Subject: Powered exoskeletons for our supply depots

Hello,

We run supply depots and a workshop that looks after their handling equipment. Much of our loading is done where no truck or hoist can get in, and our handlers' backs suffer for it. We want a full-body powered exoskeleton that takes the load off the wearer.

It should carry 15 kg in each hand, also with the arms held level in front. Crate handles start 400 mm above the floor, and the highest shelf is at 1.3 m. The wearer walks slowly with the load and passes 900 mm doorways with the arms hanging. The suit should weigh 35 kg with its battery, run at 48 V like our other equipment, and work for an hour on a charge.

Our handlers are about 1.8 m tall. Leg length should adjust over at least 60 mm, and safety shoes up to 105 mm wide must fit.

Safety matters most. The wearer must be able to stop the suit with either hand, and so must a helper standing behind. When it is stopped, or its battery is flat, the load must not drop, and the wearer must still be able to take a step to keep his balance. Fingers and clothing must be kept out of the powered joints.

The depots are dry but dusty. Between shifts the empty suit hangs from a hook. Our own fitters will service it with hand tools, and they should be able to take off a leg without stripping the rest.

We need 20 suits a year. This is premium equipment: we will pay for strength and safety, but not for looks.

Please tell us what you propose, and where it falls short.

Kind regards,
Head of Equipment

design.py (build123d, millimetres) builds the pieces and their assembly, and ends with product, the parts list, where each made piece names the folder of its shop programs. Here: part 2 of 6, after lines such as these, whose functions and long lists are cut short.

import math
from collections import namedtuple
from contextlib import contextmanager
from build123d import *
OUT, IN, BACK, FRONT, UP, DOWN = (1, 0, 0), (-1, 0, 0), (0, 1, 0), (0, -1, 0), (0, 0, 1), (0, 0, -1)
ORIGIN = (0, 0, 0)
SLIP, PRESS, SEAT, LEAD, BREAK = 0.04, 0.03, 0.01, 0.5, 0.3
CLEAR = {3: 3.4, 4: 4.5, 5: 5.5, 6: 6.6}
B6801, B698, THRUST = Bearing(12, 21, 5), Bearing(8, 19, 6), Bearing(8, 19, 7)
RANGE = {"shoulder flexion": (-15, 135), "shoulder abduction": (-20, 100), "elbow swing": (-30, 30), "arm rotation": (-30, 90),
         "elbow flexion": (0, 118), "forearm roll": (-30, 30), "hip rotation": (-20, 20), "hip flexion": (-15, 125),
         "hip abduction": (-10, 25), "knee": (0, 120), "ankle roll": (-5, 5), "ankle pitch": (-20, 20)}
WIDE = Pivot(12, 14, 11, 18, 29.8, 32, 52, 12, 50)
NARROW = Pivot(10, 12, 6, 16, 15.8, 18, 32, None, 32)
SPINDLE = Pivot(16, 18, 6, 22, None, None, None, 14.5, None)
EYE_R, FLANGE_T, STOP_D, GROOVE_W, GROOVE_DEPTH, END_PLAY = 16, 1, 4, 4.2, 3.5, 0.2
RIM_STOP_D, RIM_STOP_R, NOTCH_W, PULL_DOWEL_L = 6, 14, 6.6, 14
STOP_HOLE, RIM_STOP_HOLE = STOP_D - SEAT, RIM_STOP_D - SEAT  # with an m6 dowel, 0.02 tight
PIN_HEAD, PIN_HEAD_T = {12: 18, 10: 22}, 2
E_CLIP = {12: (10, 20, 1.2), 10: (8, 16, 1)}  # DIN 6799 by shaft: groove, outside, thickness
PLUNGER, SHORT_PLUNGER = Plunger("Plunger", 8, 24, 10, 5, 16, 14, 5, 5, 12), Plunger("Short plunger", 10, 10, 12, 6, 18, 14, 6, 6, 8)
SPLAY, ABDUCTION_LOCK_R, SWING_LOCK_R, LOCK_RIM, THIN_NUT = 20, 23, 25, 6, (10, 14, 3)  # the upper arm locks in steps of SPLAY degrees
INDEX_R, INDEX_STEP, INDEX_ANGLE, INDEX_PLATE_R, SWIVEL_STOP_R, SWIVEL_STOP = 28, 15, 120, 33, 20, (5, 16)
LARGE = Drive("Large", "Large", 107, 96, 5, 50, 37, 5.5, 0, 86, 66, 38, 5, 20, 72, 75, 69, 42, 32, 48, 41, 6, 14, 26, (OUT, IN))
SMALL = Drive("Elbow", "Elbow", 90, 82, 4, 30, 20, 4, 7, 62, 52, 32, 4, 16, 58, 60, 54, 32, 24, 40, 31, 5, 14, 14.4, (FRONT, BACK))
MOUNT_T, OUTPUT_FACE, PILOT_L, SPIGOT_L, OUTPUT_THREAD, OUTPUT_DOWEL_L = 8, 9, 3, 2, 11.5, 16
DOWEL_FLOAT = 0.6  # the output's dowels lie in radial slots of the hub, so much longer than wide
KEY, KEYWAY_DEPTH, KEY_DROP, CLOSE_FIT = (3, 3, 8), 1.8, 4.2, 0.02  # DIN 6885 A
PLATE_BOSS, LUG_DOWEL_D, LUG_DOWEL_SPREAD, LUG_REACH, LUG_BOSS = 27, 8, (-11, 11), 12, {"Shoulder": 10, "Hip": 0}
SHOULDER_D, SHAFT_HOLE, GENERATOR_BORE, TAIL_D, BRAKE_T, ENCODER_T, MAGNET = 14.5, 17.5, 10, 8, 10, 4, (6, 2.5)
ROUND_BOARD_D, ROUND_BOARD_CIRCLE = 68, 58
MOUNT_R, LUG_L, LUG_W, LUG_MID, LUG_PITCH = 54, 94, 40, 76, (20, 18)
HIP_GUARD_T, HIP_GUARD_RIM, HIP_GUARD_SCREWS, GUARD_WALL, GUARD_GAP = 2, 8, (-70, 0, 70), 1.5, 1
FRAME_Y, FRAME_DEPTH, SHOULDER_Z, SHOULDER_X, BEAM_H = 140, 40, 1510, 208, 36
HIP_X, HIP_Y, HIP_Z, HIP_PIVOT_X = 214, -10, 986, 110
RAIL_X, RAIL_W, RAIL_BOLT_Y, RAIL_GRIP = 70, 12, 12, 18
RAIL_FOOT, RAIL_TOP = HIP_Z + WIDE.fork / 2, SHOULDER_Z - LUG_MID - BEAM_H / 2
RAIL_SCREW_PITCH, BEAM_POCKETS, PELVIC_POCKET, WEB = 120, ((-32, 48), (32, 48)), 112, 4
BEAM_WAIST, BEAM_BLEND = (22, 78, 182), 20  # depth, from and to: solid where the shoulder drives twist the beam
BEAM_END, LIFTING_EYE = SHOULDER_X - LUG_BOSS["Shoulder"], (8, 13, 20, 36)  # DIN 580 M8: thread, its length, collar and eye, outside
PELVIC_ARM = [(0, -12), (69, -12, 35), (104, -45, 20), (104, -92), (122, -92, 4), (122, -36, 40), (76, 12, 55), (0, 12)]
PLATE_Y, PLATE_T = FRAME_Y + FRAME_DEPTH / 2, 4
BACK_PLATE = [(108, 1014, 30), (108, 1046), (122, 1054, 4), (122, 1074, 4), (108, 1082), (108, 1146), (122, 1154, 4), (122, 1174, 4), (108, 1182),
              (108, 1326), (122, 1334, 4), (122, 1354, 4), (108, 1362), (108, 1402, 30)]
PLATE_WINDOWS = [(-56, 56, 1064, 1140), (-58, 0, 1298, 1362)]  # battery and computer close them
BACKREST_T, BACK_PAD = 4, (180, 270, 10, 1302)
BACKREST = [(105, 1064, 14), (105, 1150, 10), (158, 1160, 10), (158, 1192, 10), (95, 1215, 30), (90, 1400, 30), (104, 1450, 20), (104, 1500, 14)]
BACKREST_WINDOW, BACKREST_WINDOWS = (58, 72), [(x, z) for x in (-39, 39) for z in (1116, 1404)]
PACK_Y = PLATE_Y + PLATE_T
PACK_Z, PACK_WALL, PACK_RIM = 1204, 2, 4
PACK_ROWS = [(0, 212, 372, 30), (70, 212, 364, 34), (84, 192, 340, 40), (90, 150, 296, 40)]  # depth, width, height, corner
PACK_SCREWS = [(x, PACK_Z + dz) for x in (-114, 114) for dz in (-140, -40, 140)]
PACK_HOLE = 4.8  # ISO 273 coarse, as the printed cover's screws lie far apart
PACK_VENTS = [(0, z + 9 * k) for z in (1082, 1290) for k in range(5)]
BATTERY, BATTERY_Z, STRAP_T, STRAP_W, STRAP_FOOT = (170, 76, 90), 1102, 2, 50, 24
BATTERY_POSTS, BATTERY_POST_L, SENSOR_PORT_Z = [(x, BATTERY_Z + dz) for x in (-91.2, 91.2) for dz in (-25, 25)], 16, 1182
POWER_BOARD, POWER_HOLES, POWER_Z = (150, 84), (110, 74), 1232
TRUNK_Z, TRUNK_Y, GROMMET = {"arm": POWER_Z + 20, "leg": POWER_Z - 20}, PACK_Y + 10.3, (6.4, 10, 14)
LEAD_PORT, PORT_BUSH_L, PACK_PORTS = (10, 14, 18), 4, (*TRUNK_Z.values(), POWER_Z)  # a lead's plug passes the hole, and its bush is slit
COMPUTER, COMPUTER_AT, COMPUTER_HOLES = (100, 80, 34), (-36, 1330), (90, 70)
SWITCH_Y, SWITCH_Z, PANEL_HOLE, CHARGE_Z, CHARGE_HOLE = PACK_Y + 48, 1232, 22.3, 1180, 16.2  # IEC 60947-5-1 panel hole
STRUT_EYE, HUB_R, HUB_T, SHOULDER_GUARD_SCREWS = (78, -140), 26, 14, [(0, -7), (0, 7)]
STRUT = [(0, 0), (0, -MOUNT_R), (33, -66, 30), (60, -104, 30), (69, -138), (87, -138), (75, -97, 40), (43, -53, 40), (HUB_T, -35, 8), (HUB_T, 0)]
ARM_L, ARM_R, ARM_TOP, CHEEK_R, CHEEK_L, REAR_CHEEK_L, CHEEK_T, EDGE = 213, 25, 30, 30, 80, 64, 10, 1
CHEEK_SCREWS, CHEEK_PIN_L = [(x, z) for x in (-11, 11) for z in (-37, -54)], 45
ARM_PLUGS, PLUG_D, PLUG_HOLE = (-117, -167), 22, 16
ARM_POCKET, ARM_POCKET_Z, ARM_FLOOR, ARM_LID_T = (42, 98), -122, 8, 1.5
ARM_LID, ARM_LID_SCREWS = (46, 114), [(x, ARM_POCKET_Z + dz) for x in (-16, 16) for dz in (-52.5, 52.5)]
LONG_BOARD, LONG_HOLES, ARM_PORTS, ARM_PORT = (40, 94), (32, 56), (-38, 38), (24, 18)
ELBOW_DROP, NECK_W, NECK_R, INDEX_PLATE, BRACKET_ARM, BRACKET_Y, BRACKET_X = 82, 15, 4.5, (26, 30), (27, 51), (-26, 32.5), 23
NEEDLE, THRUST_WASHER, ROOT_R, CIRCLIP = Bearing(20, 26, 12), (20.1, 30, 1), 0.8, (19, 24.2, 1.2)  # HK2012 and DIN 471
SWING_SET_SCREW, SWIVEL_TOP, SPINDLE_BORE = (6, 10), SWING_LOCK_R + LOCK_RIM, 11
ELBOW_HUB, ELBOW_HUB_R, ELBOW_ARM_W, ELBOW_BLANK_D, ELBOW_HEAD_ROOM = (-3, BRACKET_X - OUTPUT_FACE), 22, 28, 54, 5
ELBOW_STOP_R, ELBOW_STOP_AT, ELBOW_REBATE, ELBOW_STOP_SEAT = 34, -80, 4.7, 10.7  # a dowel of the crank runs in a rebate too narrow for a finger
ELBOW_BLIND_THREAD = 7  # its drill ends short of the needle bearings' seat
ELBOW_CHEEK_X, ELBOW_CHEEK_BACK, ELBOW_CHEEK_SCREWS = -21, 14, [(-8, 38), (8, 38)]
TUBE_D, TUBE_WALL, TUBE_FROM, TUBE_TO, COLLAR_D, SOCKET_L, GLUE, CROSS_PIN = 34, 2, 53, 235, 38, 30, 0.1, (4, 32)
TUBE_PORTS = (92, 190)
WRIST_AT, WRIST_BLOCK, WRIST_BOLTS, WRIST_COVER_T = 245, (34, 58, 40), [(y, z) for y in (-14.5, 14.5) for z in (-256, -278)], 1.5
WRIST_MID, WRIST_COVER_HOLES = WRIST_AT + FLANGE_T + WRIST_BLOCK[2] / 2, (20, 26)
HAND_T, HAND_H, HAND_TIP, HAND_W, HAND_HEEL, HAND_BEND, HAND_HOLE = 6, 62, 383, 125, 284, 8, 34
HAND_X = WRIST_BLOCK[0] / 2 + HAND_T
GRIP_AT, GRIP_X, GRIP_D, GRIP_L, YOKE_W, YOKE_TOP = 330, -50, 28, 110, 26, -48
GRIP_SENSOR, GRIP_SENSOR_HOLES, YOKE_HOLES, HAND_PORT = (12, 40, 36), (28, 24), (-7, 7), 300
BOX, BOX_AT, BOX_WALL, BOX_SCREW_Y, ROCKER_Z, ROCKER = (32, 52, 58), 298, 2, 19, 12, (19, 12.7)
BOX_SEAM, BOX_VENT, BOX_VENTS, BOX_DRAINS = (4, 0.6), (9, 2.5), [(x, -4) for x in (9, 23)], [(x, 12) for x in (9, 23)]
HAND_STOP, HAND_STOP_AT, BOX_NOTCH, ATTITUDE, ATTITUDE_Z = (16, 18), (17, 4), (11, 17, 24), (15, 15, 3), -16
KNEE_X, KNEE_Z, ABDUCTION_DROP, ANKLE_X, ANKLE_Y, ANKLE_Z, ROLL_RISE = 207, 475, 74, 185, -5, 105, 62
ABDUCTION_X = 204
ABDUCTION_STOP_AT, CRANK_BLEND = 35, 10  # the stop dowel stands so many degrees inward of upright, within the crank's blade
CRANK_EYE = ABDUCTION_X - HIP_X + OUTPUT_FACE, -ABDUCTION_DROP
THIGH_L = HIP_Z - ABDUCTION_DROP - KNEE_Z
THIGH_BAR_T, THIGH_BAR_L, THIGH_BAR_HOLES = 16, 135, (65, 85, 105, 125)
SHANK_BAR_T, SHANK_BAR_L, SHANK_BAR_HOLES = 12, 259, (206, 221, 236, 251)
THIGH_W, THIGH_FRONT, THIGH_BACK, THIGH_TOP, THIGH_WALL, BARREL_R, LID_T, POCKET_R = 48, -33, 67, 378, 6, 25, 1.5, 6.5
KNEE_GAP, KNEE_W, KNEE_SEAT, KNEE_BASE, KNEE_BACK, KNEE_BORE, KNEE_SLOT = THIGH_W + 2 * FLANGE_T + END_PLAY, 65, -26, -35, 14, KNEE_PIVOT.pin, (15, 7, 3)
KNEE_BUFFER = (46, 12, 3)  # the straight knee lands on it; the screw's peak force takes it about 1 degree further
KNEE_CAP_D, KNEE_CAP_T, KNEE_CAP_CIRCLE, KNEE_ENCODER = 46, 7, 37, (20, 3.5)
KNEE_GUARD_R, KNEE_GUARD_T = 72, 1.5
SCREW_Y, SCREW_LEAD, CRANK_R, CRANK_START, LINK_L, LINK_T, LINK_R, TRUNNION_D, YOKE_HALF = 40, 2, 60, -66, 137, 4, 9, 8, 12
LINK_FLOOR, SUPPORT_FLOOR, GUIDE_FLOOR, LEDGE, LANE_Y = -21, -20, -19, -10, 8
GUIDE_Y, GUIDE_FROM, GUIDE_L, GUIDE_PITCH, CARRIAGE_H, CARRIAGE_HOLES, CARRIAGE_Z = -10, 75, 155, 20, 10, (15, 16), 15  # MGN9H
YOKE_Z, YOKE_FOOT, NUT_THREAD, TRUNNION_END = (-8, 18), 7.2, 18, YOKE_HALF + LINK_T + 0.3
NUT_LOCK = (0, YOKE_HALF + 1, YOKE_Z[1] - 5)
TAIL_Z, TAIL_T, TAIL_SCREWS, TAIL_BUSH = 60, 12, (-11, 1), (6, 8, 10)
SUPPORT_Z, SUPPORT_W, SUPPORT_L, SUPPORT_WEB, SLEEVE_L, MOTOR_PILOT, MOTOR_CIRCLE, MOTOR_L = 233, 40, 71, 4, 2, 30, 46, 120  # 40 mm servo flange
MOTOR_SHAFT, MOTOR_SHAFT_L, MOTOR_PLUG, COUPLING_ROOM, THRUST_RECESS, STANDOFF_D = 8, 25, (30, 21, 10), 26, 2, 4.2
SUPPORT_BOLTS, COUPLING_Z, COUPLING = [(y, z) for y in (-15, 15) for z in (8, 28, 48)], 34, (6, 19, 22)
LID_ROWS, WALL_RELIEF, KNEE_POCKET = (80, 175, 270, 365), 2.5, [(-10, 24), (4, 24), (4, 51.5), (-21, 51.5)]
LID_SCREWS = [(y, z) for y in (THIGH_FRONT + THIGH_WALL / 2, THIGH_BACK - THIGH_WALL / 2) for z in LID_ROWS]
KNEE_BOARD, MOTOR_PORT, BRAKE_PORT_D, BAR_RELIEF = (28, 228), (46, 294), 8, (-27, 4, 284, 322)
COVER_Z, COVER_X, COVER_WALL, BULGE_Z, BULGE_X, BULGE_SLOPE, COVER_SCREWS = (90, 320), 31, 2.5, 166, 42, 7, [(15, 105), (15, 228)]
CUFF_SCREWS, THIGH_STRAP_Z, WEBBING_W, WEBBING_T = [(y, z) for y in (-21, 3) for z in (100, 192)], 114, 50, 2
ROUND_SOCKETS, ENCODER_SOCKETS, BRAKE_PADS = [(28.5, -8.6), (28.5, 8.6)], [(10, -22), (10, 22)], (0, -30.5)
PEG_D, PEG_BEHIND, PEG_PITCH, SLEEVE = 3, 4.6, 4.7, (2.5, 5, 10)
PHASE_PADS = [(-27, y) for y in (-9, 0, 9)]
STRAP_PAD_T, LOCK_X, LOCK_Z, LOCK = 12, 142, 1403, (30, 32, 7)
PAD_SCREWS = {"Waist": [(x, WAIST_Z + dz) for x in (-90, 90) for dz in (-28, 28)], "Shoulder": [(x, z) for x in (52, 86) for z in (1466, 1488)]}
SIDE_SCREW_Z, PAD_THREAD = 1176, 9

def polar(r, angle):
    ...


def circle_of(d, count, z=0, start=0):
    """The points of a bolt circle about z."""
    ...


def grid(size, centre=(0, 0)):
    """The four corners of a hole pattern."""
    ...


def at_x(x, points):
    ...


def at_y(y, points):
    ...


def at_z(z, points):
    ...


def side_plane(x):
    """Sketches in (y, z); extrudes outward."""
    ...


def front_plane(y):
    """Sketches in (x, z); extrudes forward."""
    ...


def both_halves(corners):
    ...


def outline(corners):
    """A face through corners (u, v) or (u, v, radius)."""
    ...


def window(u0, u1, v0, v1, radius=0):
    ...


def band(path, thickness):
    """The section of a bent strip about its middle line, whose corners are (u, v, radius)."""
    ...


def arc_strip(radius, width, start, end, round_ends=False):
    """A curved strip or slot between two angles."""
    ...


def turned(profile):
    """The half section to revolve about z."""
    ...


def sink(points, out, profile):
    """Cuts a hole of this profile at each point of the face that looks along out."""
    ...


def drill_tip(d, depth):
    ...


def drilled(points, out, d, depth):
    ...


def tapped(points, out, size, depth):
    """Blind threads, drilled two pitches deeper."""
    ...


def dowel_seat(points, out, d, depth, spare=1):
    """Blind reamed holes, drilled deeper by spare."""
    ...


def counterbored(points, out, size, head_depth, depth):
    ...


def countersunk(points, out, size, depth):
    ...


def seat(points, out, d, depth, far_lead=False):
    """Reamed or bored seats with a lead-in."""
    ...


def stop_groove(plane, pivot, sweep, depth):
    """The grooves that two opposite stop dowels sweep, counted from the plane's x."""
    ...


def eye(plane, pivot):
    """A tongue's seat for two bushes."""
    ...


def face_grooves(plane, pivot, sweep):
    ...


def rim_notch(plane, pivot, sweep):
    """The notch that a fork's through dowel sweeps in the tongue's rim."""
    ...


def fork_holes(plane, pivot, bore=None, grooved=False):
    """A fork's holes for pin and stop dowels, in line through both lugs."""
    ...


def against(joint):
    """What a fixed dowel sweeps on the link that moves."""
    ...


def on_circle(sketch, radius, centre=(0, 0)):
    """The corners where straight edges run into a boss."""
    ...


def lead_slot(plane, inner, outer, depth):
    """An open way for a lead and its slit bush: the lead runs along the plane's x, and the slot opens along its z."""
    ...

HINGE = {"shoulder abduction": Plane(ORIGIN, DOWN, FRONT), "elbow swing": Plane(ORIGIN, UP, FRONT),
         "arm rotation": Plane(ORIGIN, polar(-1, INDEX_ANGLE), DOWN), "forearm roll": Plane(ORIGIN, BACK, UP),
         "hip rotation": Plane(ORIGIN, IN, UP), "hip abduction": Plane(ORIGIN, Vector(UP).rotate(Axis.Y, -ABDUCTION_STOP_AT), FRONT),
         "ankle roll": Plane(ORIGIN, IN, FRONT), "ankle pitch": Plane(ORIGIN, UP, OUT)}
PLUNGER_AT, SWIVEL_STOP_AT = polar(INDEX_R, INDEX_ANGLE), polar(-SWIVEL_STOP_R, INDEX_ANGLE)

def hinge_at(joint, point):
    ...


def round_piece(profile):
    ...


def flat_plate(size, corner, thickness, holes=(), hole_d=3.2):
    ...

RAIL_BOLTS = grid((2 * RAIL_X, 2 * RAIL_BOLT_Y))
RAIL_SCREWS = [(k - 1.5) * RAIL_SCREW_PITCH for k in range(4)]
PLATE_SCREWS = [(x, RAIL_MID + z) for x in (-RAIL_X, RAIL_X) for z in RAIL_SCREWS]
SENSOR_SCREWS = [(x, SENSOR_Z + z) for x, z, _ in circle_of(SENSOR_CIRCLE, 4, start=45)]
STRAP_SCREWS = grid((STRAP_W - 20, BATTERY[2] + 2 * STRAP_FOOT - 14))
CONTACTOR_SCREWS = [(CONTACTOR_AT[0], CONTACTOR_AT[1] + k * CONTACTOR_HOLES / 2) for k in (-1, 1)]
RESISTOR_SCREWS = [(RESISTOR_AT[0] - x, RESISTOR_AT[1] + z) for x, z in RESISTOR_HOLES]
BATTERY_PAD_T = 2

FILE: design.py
BATTERY_STRAP = both_halves([(BATTERY[2] / 2 + STRAP_FOOT, STRAP_T / 2), (BATTERY[2] / 2 + STRAP_T / 2 + 0.3, STRAP_T / 2, 3),
                             (BATTERY[2] / 2 + STRAP_T / 2 + 0.3, BATTERY[1] + 0.75 * BATTERY_PAD_T + STRAP_T / 2, 3)])


def make_shoulder_beam():
    with BuildPart() as part:
        (waist, start, end), half = BEAM_WAIST, FRAME_DEPTH / 2
        flank = [(start, half), (start + 12, waist / 2, BEAM_BLEND), (end - 12, waist / 2, BEAM_BLEND), (end, half), (BEAM_END, half)]
        extrude(outline(both_halves(flank + [(x, -y, *r) for x, y, *r in reversed(flank)])), BEAM_H / 2, both=True)
        with BuildSketch(front_plane(FRAME_DEPTH / 2)):
            for x, length in BEAM_POCKETS:
                with Locations((x, 0)):
                    RectangleRounded(length, BEAM_H - 2 * WEB - 4, 8.5)
        extrude(amount=FRAME_DEPTH - 2 * WEB, mode=Mode.SUBTRACT)
        counterbored(at_z(BEAM_H / 2, RAIL_BOLTS), UP, 6, BEAM_H - RAIL_GRIP, BEAM_H)
        tapped([(0, 0, BEAM_H / 2)], UP, LIFTING_EYE[0], LIFTING_EYE[1] + 2)
        for way in (OUT, IN):
            tapped(at_x(way[0] * BEAM_END, grid(LUG_PITCH[::-1])), way, 5, LUG_REACH + 2)
            dowel_seat([(way[0] * BEAM_END, 0, z) for z in LUG_DOWEL_SPREAD], way, LUG_DOWEL_D - SEAT, LUG_REACH, END_PLAY)
    return part.part


def make_pelvic_beam():
    with BuildPart() as part:
        with BuildSketch():
            SlotCenterToCenter(2 * HIP_PIVOT_X, FRAME_DEPTH)
        extrude(amount=WIDE.fork / 2, both=True)
        with BuildSketch(Plane.XZ):
            with Locations((-HIP_PIVOT_X - 14, 0), (HIP_PIVOT_X + 14, 0)):
                RectangleRounded(80, WIDE.gap, 8.5)
        extrude(amount=FRAME_DEPTH, both=True, mode=Mode.SUBTRACT)
        with BuildSketch(front_plane(FRAME_DEPTH / 2)):
            RectangleRounded(PELVIC_POCKET, WIDE.fork - 2 * WEB - 4, 8.5)
        extrude(amount=FRAME_DEPTH - 2 * WEB, mode=Mode.SUBTRACT)
        counterbored(at_z(-WIDE.fork / 2, RAIL_BOLTS), DOWN, 6, WIDE.fork - RAIL_GRIP, WIDE.fork)
        for hand in (-1, 1):
            fork_holes(Plane((hand * HIP_PIVOT_X, 0, 0), (-hand, 0, 0), UP), WIDE)
    return part.part


def make_spine_rail():
    length = RAIL_TOP - RAIL_FOOT
    with BuildPart() as part:
        Box(RAIL_W, FRAME_DEPTH, length)
        with BuildSketch(side_plane(RAIL_W / 2)):
            with GridLocations(0, RAIL_SCREW_PITCH, 1, 3):
                RectangleRounded(FRAME_DEPTH - 14, RAIL_SCREW_PITCH - 16, 8.5)
        extrude(amount=WEB / 2 - RAIL_W, mode=Mode.SUBTRACT)
        tapped([(0, FRAME_DEPTH / 2, z) for z in RAIL_SCREWS], BACK, 4, 10)
        for way in (UP, DOWN):
            tapped([(0, y, way[2] * length / 2) for y in (-RAIL_BOLT_Y, RAIL_BOLT_Y)], way, 6, 14)
    return part.part


def make_pelvic_arm():
    with BuildPart() as part:
        with BuildSketch() as plan:
            Circle(EYE_R)
            add(outline(PELVIC_ARM))
            fillet(on_circle(plan, EYE_R), 10)
        extrude(amount=WIDE.tongue / 2, both=True)
        eye(HINGE["hip rotation"], WIDE)
        rim_notch(HINGE["hip rotation"], WIDE, against("hip rotation"))
        tapped(at_x(HIP_X - HIP_PIVOT_X, grid(LUG_PITCH, (HIP_Y + LUG_MID - FRAME_Y, 0))), IN, 5, 13.5)
        drilled([(HIP_X - HIP_PIVOT_X, HIP_Y + LUG_MID - FRAME_Y + y, 0) for y in LUG_DOWEL_SPREAD], IN, LUG_DOWEL_D - SEAT, LUG_REACH + MOUNT_T)
    return part.part


def make_back_plate():
    with BuildPart() as part:
        with BuildSketch(front_plane(PLATE_T)):
            add(outline(both_halves(BACK_PLATE)))
            for sides in PLATE_WINDOWS:
                add(window(*sides, 10), mode=Mode.SUBTRACT)
        extrude(amount=PLATE_T)
        countersunk(at_y(PLATE_T, PLATE_SCREWS + SENSOR_SCREWS), BACK, 4, PLATE_T)
        drilled(at_y(PLATE_T, PACK_SCREWS + CONTACTOR_SCREWS + [(x, BATTERY_Z + z) for x, z in STRAP_SCREWS]), BACK, 4, PLATE_T)
        drilled(at_y(PLATE_T, grid(POWER_HOLES, (0, POWER_Z)) + grid(COMPUTER_HOLES, COMPUTER_AT) + BATTERY_POSTS + RESISTOR_SCREWS), BACK, 3, PLATE_T)
        drilled([(0, PLATE_T, SENSOR_PORT_Z)], BACK, LEAD_PORT[1], PLATE_T)
    return part.part


def make_backrest():
    with BuildPart() as part:
        with BuildSketch(front_plane(BACKREST_T)):
            add(outline(both_halves(BACKREST)))
            with Locations(*BACKREST_WINDOWS):
                RectangleRounded(*BACKREST_WINDOW, 14, mode=Mode.SUBTRACT)
        extrude(amount=BACKREST_T)
        countersunk(at_y(0, SENSOR_SCREWS), FRONT, 4, BACKREST_T)
        drilled(at_y(0, PAD_SCREWS["Waist"] + both_halves(PAD_SCREWS["Shoulder"])), FRONT, CLEAR[4], BACKREST_T)
        drilled(at_y(0, both_halves([(LOCK_X, SIDE_SCREW_Z)])), FRONT, 4, BACKREST_T)
    return part.part


def make_back_pad():
    return flat_plate(BACK_PAD[:2], 30, BACK_PAD[2], [(x, z - BACK_PAD[3]) for x, z in SENSOR_SCREWS], 12)  # the harness comes off through these holes


def make_battery_pad():
    return flat_plate((STRAP_W, BATTERY[2] - 10), 4, BATTERY_PAD_T)


def make_battery_strap():
    with BuildPart() as part:
        extrude(band(BATTERY_STRAP, STRAP_T), STRAP_W / 2, both=True)
        drilled([(z, STRAP_T, x) for x, z in STRAP_SCREWS], BACK, CLEAR[4], STRAP_T)
    return part.part


def make_pack_cover():
    half = PACK_ROWS[0][1] / 2
    with BuildPart() as part:
        for wall, mode in ((0, Mode.ADD), (PACK_WALL, Mode.SUBTRACT)):
            for k, (depth, width, height, corner) in enumerate(PACK_ROWS):
                with BuildSketch(front_plane(depth - wall * min(k / 2, 1))):
                    RectangleRounded(width - 2 * wall, height - 2 * wall, corner - wall)
            loft(ruled=True, mode=mode)
        with BuildSketch(front_plane(PACK_RIM)):
            for x, z in PACK_SCREWS:
                root, tip = math.copysign(half - 1, x), x + math.copysign(7, x)
                add(outline([(root, z - PACK_Z - 12), (tip, z - PACK_Z - 8, 5), (tip, z - PACK_Z + 8, 5), (root, z - PACK_Z + 12)]))
        extrude(amount=PACK_RIM)
        drilled([(x, PACK_RIM, z - PACK_Z) for x, z in PACK_SCREWS], BACK, PACK_HOLE, PACK_RIM)
        with BuildSketch(front_plane(PACK_ROWS[-1][0])):
            with Locations(*[(x, z - PACK_Z) for x, z in PACK_VENTS]):
                SlotOverall(96, 4)
        extrude(amount=2 * PACK_WALL, mode=Mode.SUBTRACT)
        with BuildSketch(Plane.YZ):  # the grommets slide out at the rim
            with Locations(*[(0, z - PACK_Z) for z in PACK_PORTS]):
                Rectangle(2 * (TRUNK_Y - PACK_Y), GROMMET[1] - 1)
        extrude(amount=half, both=True, mode=Mode.SUBTRACT)
        for way in (OUT, IN):
            drilled([(way[0] * half, TRUNK_Y - PACK_Y, z - PACK_Z) for z in PACK_PORTS], way, GROMMET[1], PACK_WALL)
            drilled([(way[0] * half, SWITCH_Y - PACK_Y, SWITCH_Z - PACK_Z)], way, PANEL_HOLE, PACK_WALL)
        drilled([(-half, SWITCH_Y - PACK_Y, CHARGE_Z - PACK_Z)], IN, CHARGE_HOLE, PACK_WALL)
    return part.part


# ---------------------------------------------------------------- arm

def output_bolts(d, x):
    return at_x(x, circle_of(d.output_circle, 6))


def dowel_slots(d, x, inward):
    """The spigot alone centres a hub on its reducer; the two dowels pass the torque to the flanks of these slots."""
    half = (d.dowel_d + SLIP) / 2
    slots = [side_plane(x) * Pos(y, z) * window(-half, half, -half - DOWEL_FLOAT / 2, half + DOWEL_FLOAT / 2, half)
             for y, z, _ in circle_of(d.output_circle, 2, start=90)]
    extrude(slots, OUTPUT_DOWEL_L / 2 + LEAD, dir=inward, mode=Mode.SUBTRACT)


def lock_sector(radius):
    """Carries a tongue on past its eye, for a plunger's holes."""
    return (window(-EYE_R, EYE_R, 0, 2 * radius) & Face(Wire.make_circle(radius + LOCK_RIM))).face()


def lock_holes(radius, middle):
    return [polar(radius, middle + k * SPLAY) for k in (-1, 0, 1)]


def make_shoulder_strut():
    with BuildPart() as part:
        with BuildSketch(Plane.XZ) as blade:
            add(outline(STRUT))
            with Locations(STRUT_EYE):
                Circle(EYE_R)
            fillet(on_circle(blade, EYE_R, STRUT_EYE), 8.5)
            add(Pos(*STRUT_EYE) * Rot(Z=SPLAY - 180) * lock_sector(ABDUCTION_LOCK_R))
        extrude(amount=WIDE.tongue / 2, both=True)
        with BuildSketch(Plane.YZ) as hub:
            Circle(HUB_R)
            add(window(-WIDE.tongue / 2, WIDE.tongue / 2, -34, 0))
            fillet(on_circle(hub, HUB_R), 6.5)
        extrude(amount=HUB_T)
        revolve(Plane.YZ * turned([(0, 0), (LARGE.centre_d - SLIP, 0), (LARGE.centre_d - SLIP, -SPIGOT_L, BREAK), (0, -SPIGOT_L)]), Axis.X)
        counterbored(output_bolts(LARGE, HUB_T), OUT, 5, 5, HUB_T)
        tapped(at_x(HUB_T, SHOULDER_GUARD_SCREWS), OUT, 3, 6)
        dowel_slots(LARGE, 0, OUT)
        pivot = hinge_at("shoulder abduction", (STRUT_EYE[0], 0, STRUT_EYE[1]))
        eye(pivot, WIDE)
        face_grooves(pivot, WIDE, RANGE["shoulder abduction"])
        seat([pivot.origin + hole for hole in at_y(WIDE.tongue / 2, lock_holes(ABDUCTION_LOCK_R, SPLAY - 90))], BACK, SHORT_PLUNGER.pin, WIDE.tongue)
    return part.part


def arm_cheek(length, lock=False):
    with BuildPart() as part:
        with BuildSketch(Plane.XZ):
            add(outline(both_halves([(ARM_R - 2, -length, 12), (CHEEK_R + 1, CHEEK_R - 17, 8), (CHEEK_R - 13, CHEEK_R - 2, 8)])))
        extrude(amount=CHEEK_T)
        chamfer(part.faces().sort_by(Axis.Y)[0].edges(), 2 * EDGE)
        seat([ORIGIN], BACK, WIDE.pin, (CHEEK_PIN_L - WIDE.gap + END_PLAY) / 2)
        drilled([(0, 0, hand * WIDE.stop_r) for hand in (-1, 1)], BACK, STOP_HOLE, CHEEK_T)
        counterbored(at_y(-CHEEK_T, CHEEK_SCREWS), FRONT, 5, 5, CHEEK_T)
        if lock:
            drilled([(0, 0, -ABDUCTION_LOCK_R)], BACK, SHORT_PLUNGER.thread, CHEEK_T)
    return part.part


def make_arm_cheek():
    return arm_cheek(CHEEK_L)


def make_rear_cheek():
    return arm_cheek(REAR_CHEEK_L, lock=True)


def make_upper_arm():
    back, floor = WIDE.gap / 2, ARM_FLOOR - WIDE.gap / 2
    with BuildPart() as part:
        with BuildSketch(Plane.XZ):
            add(outline(both_halves([(ARM_R, -ARM_L - ARM_R, ARM_R), (ARM_R, -ARM_TOP, 4)])))
        extrude(amount=back, both=True)
        chamfer(part.faces().sort_by(Axis.Y)[0].edges(), 2 * EDGE)
        with BuildSketch(Plane.YZ):
            add(window(-NARROW.gap / 2, NARROW.gap / 2, -ARM_L - 2 * ARM_R, SWIVEL_TOP + 2.5 - ARM_L, 4.5))
        extrude(amount=ARM_R, both=True, mode=Mode.SUBTRACT)
        with BuildSketch(front_plane(back)):
            with Locations((0, ARM_POCKET_Z)):
                RectangleRounded(*ARM_POCKET, POCKET_R)
        extrude(amount=back - floor, mode=Mode.SUBTRACT)
        fork_holes(hinge_at("elbow swing", (0, 0, -ARM_L)), NARROW, NARROW.bush_d)
        drilled([(0, back, SWING_LOCK_R - ARM_L)], BACK, SHORT_PLUNGER.thread, back)
        seat([(0, -back, z) for z in ARM_PLUGS], FRONT, PLUG_HOLE, ARM_FLOOR)
        for way in (FRONT, BACK):
            tapped(at_y(way[1] * back, CHEEK_SCREWS), way, 5, 12.5)
        tapped(at_y(back, ARM_LID_SCREWS), BACK, 3, 6)
        tapped(at_y(floor, grid(LONG_HOLES, (0, ARM_POCKET_Z))), BACK, 3, 4.5)
    return part.part


def make_arm_lid():
    with BuildPart() as part:
        with BuildSketch():
            RectangleRounded(*ARM_LID, 4)
            with Locations(*[(x, z - ARM_POCKET_Z) for x, z in ARM_LID_SCREWS]):
                Circle(CLEAR[3] / 2, mode=Mode.SUBTRACT)
            with Locations(*[(0, z) for z in ARM_PORTS]):
                RectangleRounded(*ARM_PORT, 3, mode=Mode.SUBTRACT)
        extrude(amount=ARM_LID_T)
    return part.part


ARM_PLUG = [(0, PIN_HEAD_T), (PLUG_D, PIN_HEAD_T, EDGE), (PLUG_D, 0), (PLUG_HOLE + PRESS, 0), (PLUG_HOLE + PRESS, -5, LEAD), (0, -5)]


def make_arm_plug():
    return round_piece(ARM_PLUG)


def pin_profile(pivot):
    d, head, grip = pivot.pin - SLIP, PIN_HEAD[pivot.pin], -pivot.fork - END_PLAY
    groove, _, clip = E_CLIP[pivot.pin]
    far = grip - clip - 0.05
    return [(0, PIN_HEAD_T), (head, PIN_HEAD_T, EDGE), (head, 0), (d, 0), (d, grip), (groove, grip), (groove, far), (d, far), (d, grip - 3.5, LEAD), (0, grip - 3.5)]


SHOULDER_PIN = [(0, 0), (WIDE.pin - SLIP, 0, LEAD), (WIDE.pin - SLIP, CHEEK_PIN_L, LEAD), (0, CHEEK_PIN_L)]


def make_shoulder_pin():
    return round_piece(SHOULDER_PIN)


def make_wide_pin():
    return round_piece(pin_profile(WIDE))


def make_narrow_pin():
    return round_piece(pin_profile(NARROW))


SWIVEL_GROOVE = BRACKET_ARM[0] - THRUST_WASHER[2] - END_PLAY - ELBOW_DROP
INDEX_HOLES = [polar(INDEX_R, INDEX_ANGLE - a) for a in range(RANGE["arm rotation"][0], RANGE["arm rotation"][1] + 1, INDEX_STEP)]


def swivel_blank(spindle):
    (top, low), plate, far = INDEX_PLATE, 2 * INDEX_PLATE_R, SWIVEL_GROOVE - CIRCLIP[2] - 0.1
    return [(0, SWIVEL_TOP + 1), (2 * EYE_R + 5, SWIVEL_TOP + 1, BREAK), (2 * EYE_R + 5, -top), (plate, -top, BREAK), (plate, -low, BREAK), (spindle, -low, LEAD), (spindle, SWIVEL_GROOVE),
            (CIRCLIP[0], SWIVEL_GROOVE), (CIRCLIP[0], far), (spindle, far), (spindle, far - 1.5, LEAD), (0, far - 1.5)]


def make_swivel_block():
    (top, low), collar, spindle = INDEX_PLATE, THRUST_WASHER[1] / 2, NEEDLE.bore - SEAT
    stop = INDEX_ANGLE + 180 - RANGE["arm rotation"][0]
    flank = [tuple(Vector(polar(r, stop)) + Vector(polar(SWIVEL_STOP[0] / 2, stop + 90)))[:2] for r in (collar / 2, SWIVEL_STOP_R + 4)]
    with BuildPart() as part:
        revolve(turned([c[:2] if c[:2] == (spindle, -low) else c for c in swivel_blank(spindle)]), Axis.Z)
        fillet(part.edges().filter_by(GeomType.CIRCLE).filter_by_position(Axis.Z, -low - 0.1, 0.1 - low).sort_by(SortBy.RADIUS)[0], ROOT_R)
        with BuildSketch(Plane.XY.offset(-top)) as plate:  # its two flanks end the arm's rotation
            Circle(collar)
            add(outline(both_halves([*flank, (INDEX_PLATE_R, 16), (INDEX_PLATE_R, 2 * INDEX_PLATE_R)])))
            fillet(on_circle(plate, collar), 4.2)
        extrude(amount=-ELBOW_DROP, mode=Mode.INTERSECT)
        with BuildSketch(Plane.XZ) as tongue:
            Circle(EYE_R)
            foot = NECK_W / 2 + NECK_R
            add(outline(both_halves([(foot, -top - 1), (foot, -top), (NECK_W / 2, -top, NECK_R), (NECK_W / 2, 0)])))
            fillet(on_circle(tongue, EYE_R), NECK_R)
            add(lock_sector(SWING_LOCK_R))
        extrude(amount=NARROW.tongue / 2, both=True)
        seat([(0, -NARROW.tongue / 2, 0)], FRONT, NARROW.pin, NARROW.tongue)
        rim_notch(HINGE["elbow swing"], NARROW, against("elbow swing"))
        seat(at_y(NARROW.tongue / 2, lock_holes(SWING_LOCK_R, 90)), BACK, SHORT_PLUNGER.pin, NARROW.tongue)
        drilled([(EYE_R, 0, 0)], OUT, SWING_SET_SCREW[0], EYE_R)
        drilled(at_z(-top, INDEX_HOLES), UP, PLUNGER.pin, low - top)
        end = swivel_blank(spindle)[-1][1]
        sink([(0, 0, end)], DOWN, [(0, 0), (SPINDLE_BORE, 0), *drill_tip(SPINDLE_BORE, -end - low - 3)])
    return part.part


def make_elbow_bracket_left():
    ring, inner, (low, top), (front, back) = SMALL.flange_d / 2 + 1, BRACKET_X - MOUNT_T, BRACKET_ARM, BRACKET_Y
    start, end = (ELBOW_STOP_AT + a for a in against("elbow flexion"))
    spare = math.degrees((NOTCH_W - RIM_STOP_D) / 2 / ELBOW_STOP_R)
    with BuildPart() as part:
        extrude(side_plane(BRACKET_X) * outline([(back, low), (back, top), (front, top), (front, low + 6), (front + 11, low)]), BRACKET_X - ELBOW_CHEEK_X, dir=IN)
        with BuildSketch(Plane.XY.offset(low)):
            add(outline([(BRACKET_X, front), (BRACKET_X, back), (ELBOW_CHEEK_X, back, 6), (ELBOW_CHEEK_X, front, 14)]))
        extrude(amount=top - low, mode=Mode.INTERSECT)
        with BuildSketch(side_plane(BRACKET_X)) as plate:
            Circle(ring)
            add(window(front, back, 0, top))
            fillet(on_circle(plate, ring), 8.5)
        extrude(amount=-MOUNT_T)
        seat([(BRACKET_X, 0, 0)], OUT, SMALL.pilot_d, MOUNT_T)
        extrude(side_plane(inner) * arc_strip(ELBOW_STOP_R, NOTCH_W, start + spare, end - spare, True), ELBOW_REBATE, dir=OUT, mode=Mode.SUBTRACT)  # its ends are the elbow's stops
        bolts = at_x(BRACKET_X, circle_of(SMALL.bolt_circle, 6, start=90))
        tapped(bolts[:1], OUT, SMALL.bolt, ELBOW_BLIND_THREAD)  # blind under the arm
        drilled(bolts[1:], OUT, SMALL.bolt, MOUNT_T)
        lead_slot(Plane((BRACKET_X - MOUNT_T / 2, 0, 0), BACK, OUT), SMALL.pilot_d / 2, ring, MOUNT_T / 2)
        seat([(0, 0, top)], UP, NEEDLE.d - CLOSE_FIT, top - low)
        drilled([(*PLUNGER_AT, top)], UP, PLUNGER.thread, top - low)
        drilled([(*SWIVEL_STOP_AT, top)], UP, SWIVEL_STOP[0] - SEAT, top - low)
        tapped(at_x(ELBOW_CHEEK_X, ELBOW_CHEEK_SCREWS), IN, 3, 6)
    return part.part


def make_elbow_cheek():
    radius = SMALL.flange_d / 2
    with BuildPart() as part:  # between the wearer's arm and the crank
        with BuildSketch(Plane.YZ) as plate:
            add(window(-2 * radius, ELBOW_CHEEK_BACK, -ELBOW_HUB_R - 6, 2 * radius, 10))
            Circle(radius, mode=Mode.INTERSECT)
            fillet(on_circle(plate, radius), 3)
            with Locations(*ELBOW_CHEEK_SCREWS):
                Circle(CLEAR[3] / 2, mode=Mode.SUBTRACT)
        extrude(amount=GUARD_WALL / 2, both=True)
    return part.part


def make_elbow_bracket_right():
    return mirror(make_elbow_bracket_left(), Plane.YZ)


SOCKET_D = TUBE_D - 2 * TUBE_WALL - GLUE
CROSS_PINS = (-TUBE_FROM - SOCKET_L / 2, SOCKET_L / 2 - TUBE_TO)
ELBOW_CRANK_BLANK = [(0, 23), (ELBOW_BLANK_D, 23), (ELBOW_BLANK_D, -23), (COLLAR_D, -30), (COLLAR_D, -TUBE_FROM, LEAD), (SOCKET_D, -TUBE_FROM),
                     (SOCKET_D, -TUBE_FROM - SOCKET_L, EDGE), (0, -TUBE_FROM - SOCKET_L)]

def make_elbow_crank():
    root, half, (inner, outer) = 6 - TUBE_FROM, ELBOW_ARM_W / 2, ELBOW_HUB
    with BuildPart() as part:
        with BuildSketch(side_plane(inner)) as arm:
            Circle(ELBOW_HUB_R)
            add(outline(both_halves([(COLLAR_D, root - 1), (COLLAR_D, root), (half, root, 4.5), (half, 0)])))
            fillet(on_circle(arm, ELBOW_HUB_R), 8.5)
        extrude(amount=outer - inner)
        with Locations((0, 0, root)):
            Cylinder(ELBOW_BLANK_D, 2 * SOCKET_L, align=(Align.CENTER, Align.CENTER, Align.MAX))
        revolve(turned(ELBOW_CRANK_BLANK), Axis.Z, mode=Mode.INTERSECT)
        revolve(side_plane(outer) * turned([(0, 0), (SMALL.centre_d - SLIP, 0), (SMALL.centre_d - SLIP, SPIGOT_L), (0, SPIGOT_L)]), Axis.X)
        counterbored(output_bolts(SMALL, inner), IN, 4, ELBOW_HEAD_ROOM, outer - inner)
        dowel_seat(at_x(outer, both_halves([polar(ELBOW_STOP_R, ELBOW_STOP_AT)])), OUT, RIM_STOP_HOLE, ELBOW_STOP_SEAT)  # one for each arm
        dowel_slots(SMALL, outer, IN)
        drilled([(TUBE_D / 2, 0, CROSS_PINS[0])], OUT, CROSS_PIN[0] - SEAT, TUBE_D)
    return part.part


def make_forearm_tube():
    with BuildPart() as part:
        with BuildSketch(Plane.XY.offset(-TUBE_TO)):
            Circle(TUBE_D / 2)
            Circle(TUBE_D / 2 - TUBE_WALL, mode=Mode.SUBTRACT)
        extrude(amount=TUBE_TO - TUBE_FROM)
        drilled([(TUBE_D / 2, 0, z) for z in CROSS_PINS], OUT, CROSS_PIN[0], TUBE_D)
        drilled([(0, TUBE_D / 2, -z) for z in TUBE_PORTS], BACK, LEAD_PORT[1], 3 * TUBE_WALL)
    return part.part


WRIST_END = -WRIST_AT - WRIST_BLOCK[2] - 2 * FLANGE_T - END_PLAY
WRIST_SPINDLE = [(0, 6 - TUBE_TO), (18, 6 - TUBE_TO), (18, SOCKET_L - TUBE_TO), (SOCKET_D, SOCKET_L - TUBE_TO, EDGE), (SOCKET_D, -TUBE_TO), (COLLAR_D, -TUBE_TO, EDGE),
                 (COLLAR_D, -WRIST_AT, LEAD), (SPINDLE.pin - SLIP, -WRIST_AT), (SPINDLE.pin - SLIP, WRIST_END, LEAD), (0, WRIST_END)]


def make_wrist_spindle():
    with BuildPart() as part:
        revolve(turned(WRIST_SPINDLE), Axis.Z)
        tapped([(0, 0, WRIST_END)], DOWN, 6, 13)
        dowel_seat(circle_of(2 * SPINDLE.stop_r, 2, -WRIST_AT, 90), DOWN, STOP_HOLE, 6)
        drilled([(TUBE_D / 2, 0, CROSS_PINS[1])], OUT, CROSS_PIN[0] - SEAT, TUBE_D)
        sink([(0, SPINDLE.pin / 2, -WRIST_MID)], BACK, [(0, 0), (PLUNGER.pin, 0), *drill_tip(PLUNGER.pin, PLUNGER.stroke)])
    return part.part


def make_wrist_block():
    width, height, length = WRIST_BLOCK
    with BuildPart() as part:
        with BuildSketch():
            RectangleRounded(width, height, 2)
        extrude(amount=length / 2, both=True)
        seat([(0, 0, length / 2)], UP, SPINDLE.bush_d, length, far_lead=True)
        stop_groove(hinge_at("forearm roll", (0, 0, length / 2)), SPINDLE, against("forearm roll"), -GROOVE_DEPTH)
        for way in (OUT, IN):
            tapped([(way[0] * width / 2, y, z + WRIST_MID) for y, z in WRIST_BOLTS], way, 5, 13)
        tapped(at_y(-height / 2, grid(WRIST_COVER_HOLES)), FRONT, 3, 6)
        drilled([(0, -height / 2, 0)], FRONT, 9, height / 2)  # grease well
        drilled([(0, height / 2, 0)], BACK, PLUNGER.thread, height / 2)
    return part.part


def make_wrist_cover():
    return flat_plate((WRIST_BLOCK[0] - 4, WRIST_BLOCK[2] - 2), 3, WRIST_COVER_T, grid(WRIST_COVER_HOLES), CLEAR[3])


HAND_FRAME = [(HAND_X - HAND_T / 2, -WRIST_AT - 2), (HAND_X - HAND_T / 2, HAND_T / 2 - HAND_TIP, HAND_BEND + HAND_T / 2),
              (HAND_X - HAND_W + HAND_T / 2, HAND_T / 2 - HAND_TIP, HAND_BEND + HAND_T / 2), (HAND_X - HAND_W + HAND_T / 2, -HAND_HEEL)]
YOKE_X = WRIST_BLOCK[0] / 2 - GRIP_SENSOR[0] - HAND_T / 2
GRIP_YOKE = [(GRIP_X - YOKE_W / 2, YOKE_TOP - HAND_T / 2), (YOKE_X, YOKE_TOP - HAND_T / 2, HAND_BEND + HAND_T / 2),
             (YOKE_X, YOKE_TOP + GRIP_L + HAND_T / 2, HAND_BEND + HAND_T / 2), (GRIP_X - YOKE_W / 2, YOKE_TOP + GRIP_L + HAND_T / 2)]


def make_hand_frame():
    inner, middle, half = HAND_X - HAND_W, HAND_X - HAND_W / 2, HAND_H / 2
    with BuildPart() as part:
        extrude(Plane.XZ * band(HAND_FRAME, HAND_T), half, both=True)
        with BuildSketch(side_plane(inner)):
            add(window(-HAND_H, HAND_H, -HAND_HEEL - 50, -WRIST_AT))
            add(outline(both_halves([(half, -HAND_HEEL - 50), (half - 14, -HAND_HEEL, 16)])), mode=Mode.SUBTRACT)
        extrude(amount=HAND_T, mode=Mode.SUBTRACT)
        drilled([(inner, 0, -HAND_HEEL - 46)], IN, HAND_HOLE, HAND_T)
        drilled([(middle, 0, -HAND_TIP)], DOWN, HAND_HOLE, HAND_T)
        drilled([(middle + x, 0, -HAND_TIP) for x in (-29, 29)], DOWN, CLEAR[4], HAND_T)
        drilled(at_x(HAND_X, WRIST_BOLTS), OUT, CLEAR[5], HAND_T)
        drilled([(HAND_X, 0, -HAND_PORT)], OUT, LEAD_PORT[1], HAND_T)  # sensor lead
        drilled(at_x(HAND_X, grid(GRIP_SENSOR_HOLES, (0, -GRIP_AT))), OUT, CLEAR[4], HAND_T)
        drilled([(HAND_X, y, -BOX_AT) for y in (-BOX_SCREW_Y, BOX_SCREW_Y)], OUT, 3, HAND_T)
    return part.part


def make_grip_yoke():
    with BuildPart() as part:
        extrude(band(GRIP_YOKE, HAND_T), YOKE_W / 2, both=True)
        fillet(part.edges().filter_by(Axis.Y).group_by(Axis.X)[0], YOKE_W / 2 - LEAD)
        drilled([(GRIP_X, YOKE_TOP - HAND_T, 0)], FRONT, CLEAR[6], GRIP_L + 2 * HAND_T)
        countersunk([(YOKE_X - HAND_T / 2, y, 0) for y in YOKE_HOLES], IN, 5, HAND_T)
    return part.part


GRIP = [(0, 0), (GRIP_D, 0, EDGE), (GRIP_D, 8), (GRIP_D - 3, 14), (GRIP_D - 3, GRIP_L, EDGE), (0, GRIP_L)]


def make_grip():
    with BuildPart() as part:
        revolve(turned(GRIP), Axis.Z)
        tapped([ORIGIN], DOWN, 6, 13)
        tapped([(0, 0, GRIP_L)], UP, 6, 13)
    return part.part


def make_switch_box_left():
    depth, height, length = BOX
    with BuildPart() as part:
        with BuildSketch(Plane.YZ):
            RectangleRounded(height, length, 3)
        extrude(amount=depth)
        chamfer(part.faces().sort_by(Axis.X)[-1].edges(), EDGE)
        with BuildSketch(Plane.YZ):
            RectangleRounded(height - 2 * BOX_WALL, length - 2 * BOX_WALL, 1)
            with Locations((-height / 2, 0), (height / 2, 0)):
                SlotCenterToCenter(height - 2 * BOX_SCREW_Y, 9.5, mode=Mode.SUBTRACT)
        extrude(amount=depth - BOX_WALL, mode=Mode.SUBTRACT)
        with BuildSketch(Plane.XY.offset(BOX_SEAM[0] - length / 2)):  # the seam round its end
            add(window(-1, depth + 1, -height, height))
            add(window(-1, depth - BOX_SEAM[1], BOX_SEAM[1] - height / 2, height / 2 - BOX_SEAM[1], 2 * EDGE), mode=Mode.SUBTRACT)
        extrude(amount=BOX_SEAM[1], mode=Mode.SUBTRACT)
        with BuildSketch(front_plane(BOX_WALL - height / 2)):
            with Locations((depth / 2, -ROCKER_Z), (depth / 2, ROCKER_Z)):
                Rectangle(ROCKER[0] + 0.2, ROCKER[1] + 0.2)
        extrude(amount=BOX_WALL, mode=Mode.SUBTRACT)
        counterbored([(depth, y, 0) for y in (-BOX_SCREW_Y, BOX_SCREW_Y)], OUT, 3, 6.5, depth)
        drilled([(*HAND_STOP_AT, length / 2)], UP, CHARGE_HOLE, BOX_WALL)
        extrude(Plane.XY.offset(length / 2) * window(-BOX_NOTCH[0], *BOX_NOTCH, 2), BOX_WALL, dir=DOWN, mode=Mode.SUBTRACT)
        with BuildSketch(Plane.XY.offset(-length / 2)):
            with Locations(*BOX_VENTS):
                SlotOverall(*BOX_VENT)
            with Locations(*BOX_DRAINS):
                Circle(BOX_VENT[1] / 2)
        extrude(amount=BOX_WALL, mode=Mode.SUBTRACT)
    return part.part


def make_switch_box_right():
    return mirror(make_switch_box_left(), Plane.YZ)


# ---------------------------------------------------------------- leg

def make_hip_crank():
    centre, half = CRANK_EYE, WIDE.fork / 2
    with BuildPart() as part:
        with BuildSketch(Plane.XZ) as blade:
            add(window(-HUB_T, 0, -ABDUCTION_DROP, 0))
            with Locations(centre):
                Circle(EYE_R)
            fillet(on_circle(blade, EYE_R, centre), CRANK_BLEND)
        extrude(amount=half, both=True)
        with BuildSketch(Plane.YZ):
            add(outline(both_halves([(half, 0), (half, half, half)])))
        extrude(amount=-HUB_T)
        with BuildSketch(Plane.YZ):
            add(window(-WIDE.gap / 2, WIDE.gap / 2, -2 * ABDUCTION_DROP, EYE_R + 5 - ABDUCTION_DROP, 4.5))
        extrude(amount=2 * EYE_R, both=True, mode=Mode.SUBTRACT)
        revolve(Plane.YZ * turned([(0, 0), (LARGE.centre_d - SLIP, 0), (LARGE.centre_d - SLIP, SPIGOT_L), (0, SPIGOT_L)]), Axis.X)
        counterbored(output_bolts(LARGE, -HUB_T), IN, 5, 6, HUB_T)
        dowel_slots(LARGE, 0, IN)
        fork_holes(hinge_at("hip abduction", (centre[0], 0, centre[1])), WIDE)
    return part.part


def leg_bar(thickness, length, holes, joint, stops, sweep):
    """An eye on a flat stem, with a row of threads that sets the limb's length."""
    with BuildPart() as part:
        with BuildSketch(Plane.XZ) as stem:
            Circle(EYE_R)
            add(outline(both_halves([(thickness / 2, 0), (thickness / 2, length, 2)])))
            fillet(on_circle(stem, EYE_R), 20)
        extrude(amount=WIDE.tongue / 2, both=True)
        stops(HINGE[joint], WIDE, sweep)
        chamfer([e for k in (0, -1) for e in part.faces().sort_by(Axis.Y)[k].outer_wire().edges()], EDGE)
        eye(HINGE[joint], WIDE)
        drilled([(thickness / 2, 0, math.copysign(z, length)) for z in holes], OUT, 6, thickness)
    return part.part


def make_thigh_bar():
    return leg_bar(THIGH_BAR_T, -THIGH_BAR_L, THIGH_BAR_HOLES, "hip abduction", rim_notch, against("hip abduction"))


def make_shank_bar():
    return leg_bar(SHANK_BAR_T, SHANK_BAR_L, SHANK_BAR_HOLES, "ankle roll", face_grooves, RANGE["ankle roll"])


def folded(along, behind):
    """Where a point of the knee block lies on the thigh when the knee is fully bent."""
    return tuple(a + b for a, b in zip(polar(along, RANGE["knee"][1] - 90), polar(behind, RANGE["knee"][1])))


BAR_FLOOR = ABDUCTION_X - KNEE_X - THIGH_BAR_T / 2
BAR_SCREWS = [(HIP_Y, THIGH_L - z) for z in THIGH_BAR_HOLES[1:3]]
GUIDE_SCREWS = [(GUIDE_Y, GUIDE_FROM + 7.5 + k * GUIDE_PITCH) for k in range(8)]
SHANK_SCREWS = [(ANKLE_Y, ANKLE_Z + ROLL_RISE + z - KNEE_Z) for z in SHANK_BAR_HOLES[:2]]
KNEE_BOARD_SCREWS = [(KNEE_BOARD[0] + y, KNEE_BOARD[1] + z) for y, z, _ in circle_of(ROUND_BOARD_CIRCLE, 4, start=45)]


def make_thigh_housing_left():
    half, front, back, r, over = THIGH_W / 2, THIGH_FRONT + THIGH_WALL, THIGH_BACK - THIGH_WALL, POCKET_R, THIGH_TOP + 20
    land, heel = KNEE_SEAT + KNEE_BUFFER[2], folded((THIGH_BACK - folded(0, KNEE_BACK)[0]) / folded(1, 0)[0], KNEE_BACK)
    pockets = [(LINK_FLOOR, outline([(19, -40), (19, 12), (LANE_Y, 26, r), (LANE_Y, SUPPORT_Z - 2, r), (back, SUPPORT_Z - 2, r), (back, -40)])),
               (SUPPORT_FLOOR, window(LANE_Y, back, SUPPORT_Z - 30, over, r)),
               (GUIDE_FLOOR, window(front, SCREW_Y, GUIDE_FROM - 2, 280, r)),
               (LEDGE, window(-22, SCREW_Y, TAIL_Z - 6, 95, r)),
               (BAR_FLOOR, window(HIP_Y - 15, HIP_Y + 15, 260, over, r)),
               (BAR_FLOOR + THIGH_BAR_T, window(HIP_Y, SCREW_Y, 260, over, r))]
    bays = [(low + 4, top - 4, r) for low, top in zip(LID_ROWS, LID_ROWS[1:])]
    pockets += [(GUIDE_FLOOR, window(SCREW_Y, back + WALL_RELIEF, *bay)) for bay in bays] + [(GUIDE_FLOOR, window(front - WALL_RELIEF, 0, *bay)) for bay in bays[:2]]
    with BuildPart() as part:
        with BuildSketch(Plane.YZ):
            add(outline([(-BARREL_R, land, 1), (-11, land, 10), (0, -BARREL_R), (BARREL_R, -BARREL_R, BARREL_R), (BARREL_R, 10, BARREL_R), (16.5, 19),
                         folded(27, KNEE_BACK), heel, (THIGH_BACK, THIGH_TOP, 3), (THIGH_FRONT, THIGH_TOP, 3), (THIGH_FRONT, 66, 20), (-17, 26, 10), (-BARREL_R, 12, 20)]))
            with Locations(folded(29, 10)):
                Circle(r, mode=Mode.SUBTRACT)
        extrude(amount=half, both=True)
        for floor, pocket in pockets:
            extrude(side_plane(floor) * pocket, THIGH_W, dir=OUT, mode=Mode.SUBTRACT)
        extrude(side_plane(-half) * outline([(*corner, r) for corner in KNEE_POCKET]), THIGH_W - 2 * THIGH_WALL, dir=OUT, mode=Mode.SUBTRACT)
        extrude(side_plane(-half) * window(*BAR_RELIEF, r), half + BAR_FLOOR - WEB, dir=OUT, mode=Mode.SUBTRACT)
        seat([(half, 0, 0)], OUT, KNEE_BORE, THIGH_W, far_lead=True)
        with BuildSketch(front_plane(KNEE_SLOT[2] - BARREL_R)):
            SlotOverall(*KNEE_SLOT[:2], rotation=90)
        extrude(amount=KNEE_SLOT[2], mode=Mode.SUBTRACT)
        drilled([(0, -BARREL_R, 0)], FRONT, 6, BARREL_R)
        tapped(at_x(half, LID_SCREWS), OUT, 3, 7.5)
        tapped([(LEDGE, y, TAIL_Z + TAIL_T / 2) for y in TAIL_SCREWS], OUT, 4, 10)
        drilled(at_x(-half, GUIDE_SCREWS), IN, 3, half + GUIDE_FLOOR)
        drilled(at_x(-half, CUFF_SCREWS), IN, 4, half + GUIDE_FLOOR)
        drilled([(-half, SCREW_Y + y, SUPPORT_Z + z) for y, z in SUPPORT_BOLTS], IN, CLEAR[5], half + SUPPORT_FLOOR)
        counterbored(at_x(-half, BAR_SCREWS), IN, 6, 6, half + BAR_FLOOR)
        drilled(at_y(THIGH_FRONT, COVER_SCREWS), FRONT, 3, THIGH_WALL)
        drilled(at_y(THIGH_BACK, COVER_SCREWS), BACK, 3, THIGH_WALL)
    return part.part


def make_thigh_housing_right():
    return mirror(make_thigh_housing_left(), Plane.YZ)


def make_thigh_lid():
    with BuildPart() as part:
        with BuildSketch(Plane.YZ):
            add(outline([(-19, 30, 3), (12, 30, 3), (THIGH_BACK, 56, 3), (THIGH_BACK, THIGH_TOP, 3), (THIGH_FRONT, THIGH_TOP, 3), (THIGH_FRONT, 66, 20)]))
            with Locations(MOTOR_PORT, (KNEE_BOARD[0] + PHASE_PADS[0][0], KNEE_BOARD[1])):
                SlotOverall(24, 9, rotation=90, mode=Mode.SUBTRACT)
            with Locations(*[(KNEE_BOARD[0] + BRAKE_PADS[0], KNEE_BOARD[1] + hand * BRAKE_PADS[1]) for hand in (-1, 1)]):  # one for each leg
                Circle(BRAKE_PORT_D / 2, mode=Mode.SUBTRACT)
        extrude(amount=LID_T / 2, both=True)
        drilled(at_x(LID_T / 2, LID_SCREWS), OUT, CLEAR[3], LID_T)
        drilled(at_x(LID_T / 2, KNEE_BOARD_SCREWS), OUT, STANDOFF_D, LID_T)
    return part.part


def make_screw_support():
    web = B698.width + SLEEVE_L + THRUST.width
    with BuildPart() as part:
        with BuildSketch():
            RectangleRounded(SUPPORT_W, SUPPORT_W, 1)
        extrude(amount=SUPPORT_L)
        seat([ORIGIN], DOWN, B698.d + CLOSE_FIT, web)
        seat([(0, 0, SUPPORT_L)], UP, MOTOR_PILOT, PILOT_L)
        drilled([(0, 0, SUPPORT_L)], UP, COUPLING_ROOM, SUPPORT_L - web - SUPPORT_WEB - THRUST_RECESS)
        drilled([(0, 0, SUPPORT_L)], UP, THRUST.d + GLUE, SUPPORT_L - web - SUPPORT_WEB)
        drilled([ORIGIN], DOWN, 10, SUPPORT_L)
        tapped(circle_of(MOTOR_CIRCLE, 4, SUPPORT_L, 45), UP, 3, 8.5)
        tapped(at_x(-SUPPORT_W / 2, SUPPORT_BOLTS), IN, 5, 9.5)
        drilled([(SUPPORT_W / 2, 0, COUPLING_Z + z) for z in (4, COUPLING[2] - 4)], OUT, 9, SUPPORT_W / 2)  # for the coupling's key
    return part.part


def make_nut_yoke_left():
    (low, top), foot = YOKE_Z, GUIDE_FLOOR + CARRIAGE_H
    with BuildPart() as part:
        with BuildSketch(Plane.XY.offset(low)):
            Rectangle(2 * YOKE_HALF, 2 * YOKE_HALF + 2)
        extrude(amount=top - low)
        with BuildSketch(side_plane(foot)):
            toe, heel, crest = GUIDE_Y - SCREW_Y - 12, GUIDE_Y - SCREW_Y + 12, CARRIAGE_Z + 12
            add(outline([(0, low), (0, top), (heel + 9, top, POCKET_R), (heel, crest, 2), (toe, crest, 2), (toe, CARRIAGE_Z - 12, 2), (heel, low, 2)]))
        extrude(amount=YOKE_FOOT)
        with BuildSketch(Plane.YZ):
            Circle((TRUNNION_D - SLIP) / 2)
        extrude(amount=TRUNNION_END, both=True)
        chamfer(part.edges().filter_by(GeomType.CIRCLE).filter_by(lambda e: abs(e.arc_center.X) > YOKE_HALF + 1), BREAK)
        drilled([(0, 0, top)], UP, NUT_THREAD - 1, top - low)
        drilled([(0, 0, top)], UP, NUT_THREAD, 12)  # M18 x 1, the ball nut's nose
        drilled([NUT_LOCK], BACK, 3, YOKE_HALF)
        drilled([(TRUNNION_END, 0, 0)], OUT, 4, 2 * TRUNNION_END)
        drilled(at_x(foot, grid(CARRIAGE_HOLES, (GUIDE_Y - SCREW_Y, CARRIAGE_Z))), IN, CLEAR[3], YOKE_FOOT)
    return part.part


def make_nut_yoke_right():
    return mirror(make_nut_yoke_left(), Plane.YZ)


def make_tail_block():
    with BuildPart() as part:
        with BuildSketch():
            add(outline([(LEDGE, -17), (LEDGE + 17, -17), (LEDGE + 17, SCREW_Y + 9, 7), (LEDGE, SCREW_Y + 9, 7)]))
        extrude(amount=TAIL_T / 2, both=True)
        seat([(0, SCREW_Y, TAIL_T / 2)], UP, TAIL_BUSH[1], TAIL_T, far_lead=True)
        drilled([(LEDGE, y, 0) for y in TAIL_SCREWS], IN, CLEAR[4], 17)
    return part.part


def make_push_link():
    with BuildPart() as part:
        with BuildSketch() as link:
            add(window(0, LINK_L, -6, 6))
            for x in (0, LINK_L):
                with Locations((x, 0)):
                    Circle(LINK_R)
                fillet(on_circle(link, LINK_R, (x, 0)), 10)
        extrude(amount=LINK_T / 2, both=True)
        drilled([(x, 0, LINK_T / 2) for x in (0, LINK_L)], UP, TRUNNION_D + 2, LINK_T)
    return part.part


CRANK_PIN_PROFILE = [(0, TRUNNION_END), (TRUNNION_D - SLIP, TRUNNION_END, BREAK), (TRUNNION_D - SLIP, -TRUNNION_END, BREAK), (0, -TRUNNION_END)]
BEARING_SLEEVE = [(8.1, 0), (11.4, 0), (11.4, SLEEVE_L), (8.1, SLEEVE_L)]
KNEE_END = KNEE_W / 2 + KNEE_GUARD_T
KNEE_SHAFT = [(0, KNEE_END - MAGNET[1]), (MAGNET[0] + GLUE, KNEE_END - MAGNET[1]), (MAGNET[0] + GLUE, KNEE_END), (KNEE_BORE - CLOSE_FIT, KNEE_END, LEAD),
              (KNEE_BORE - CLOSE_FIT, -KNEE_END, LEAD), (0, -KNEE_END)]
KNEE_CAP_ROOM, KNEE_FLAT = 5, KNEE_BORE / 2 - 1
KNEE_CAP = [(0, LEAD), (24, LEAD), (24, 0), (KNEE_CAP_D, 0, BREAK), (KNEE_CAP_D, KNEE_CAP_T, 0.8), (0, KNEE_CAP_T)]


def make_crank_pin():
    with BuildPart() as part:
        revolve(turned(CRANK_PIN_PROFILE), Axis.Z)
        for way in (UP, DOWN):
            tapped([(0, 0, way[2] * TRUNNION_END)], way, 4, 8.5)
    return part.part


def make_bearing_sleeve():
    return round_piece(BEARING_SLEEVE)


def make_knee_shaft():
    with BuildPart() as part:
        revolve(turned(KNEE_SHAFT), Axis.Z)
        with BuildSketch(front_plane(-KNEE_FLAT)):
            Rectangle(KNEE_BORE, 9)
        extrude(amount=2, mode=Mode.SUBTRACT)
    return part.part


def make_knee_cap():
    with BuildPart() as part:
        revolve(turned(KNEE_CAP), Axis.Z)
        countersunk(circle_of(KNEE_CAP_CIRCLE, 3, KNEE_CAP_T, 60), UP, 3, KNEE_CAP_T)
        drilled([ORIGIN], DOWN, KNEE_ENCODER[0], KNEE_CAP_ROOM)  # centres the encoder
        lead_slot(Plane((0, 0, SLEEVE[1] / 2), OUT, DOWN), KNEE_ENCODER[0] / 2, KNEE_CAP_D / 2, SLEEVE[1] / 2)
    return part.part


def make_knee_guard():
    with BuildPart() as part:  # one each side of the crank and links
        with BuildSketch() as blade:
            add(window(KNEE_BACK, 2 * KNEE_GUARD_R, -KNEE_GUARD_R, KNEE_GUARD_R))
            Circle(KNEE_GUARD_R, mode=Mode.INTERSECT)
            fillet(on_circle(blade, KNEE_GUARD_R), 10)
            Circle(BARREL_R)
            Circle(KNEE_CAP[1][0] / 2, mode=Mode.SUBTRACT)
            with PolarLocations(KNEE_CAP_CIRCLE / 2, 3, 60):
                Circle(CLEAR[3] / 2, mode=Mode.SUBTRACT)
        extrude(amount=KNEE_GUARD_T / 2, both=True)
    return part.part


def make_knee_buffer():
    return flat_plate(KNEE_BUFFER[:2], 1, KNEE_BUFFER[2])
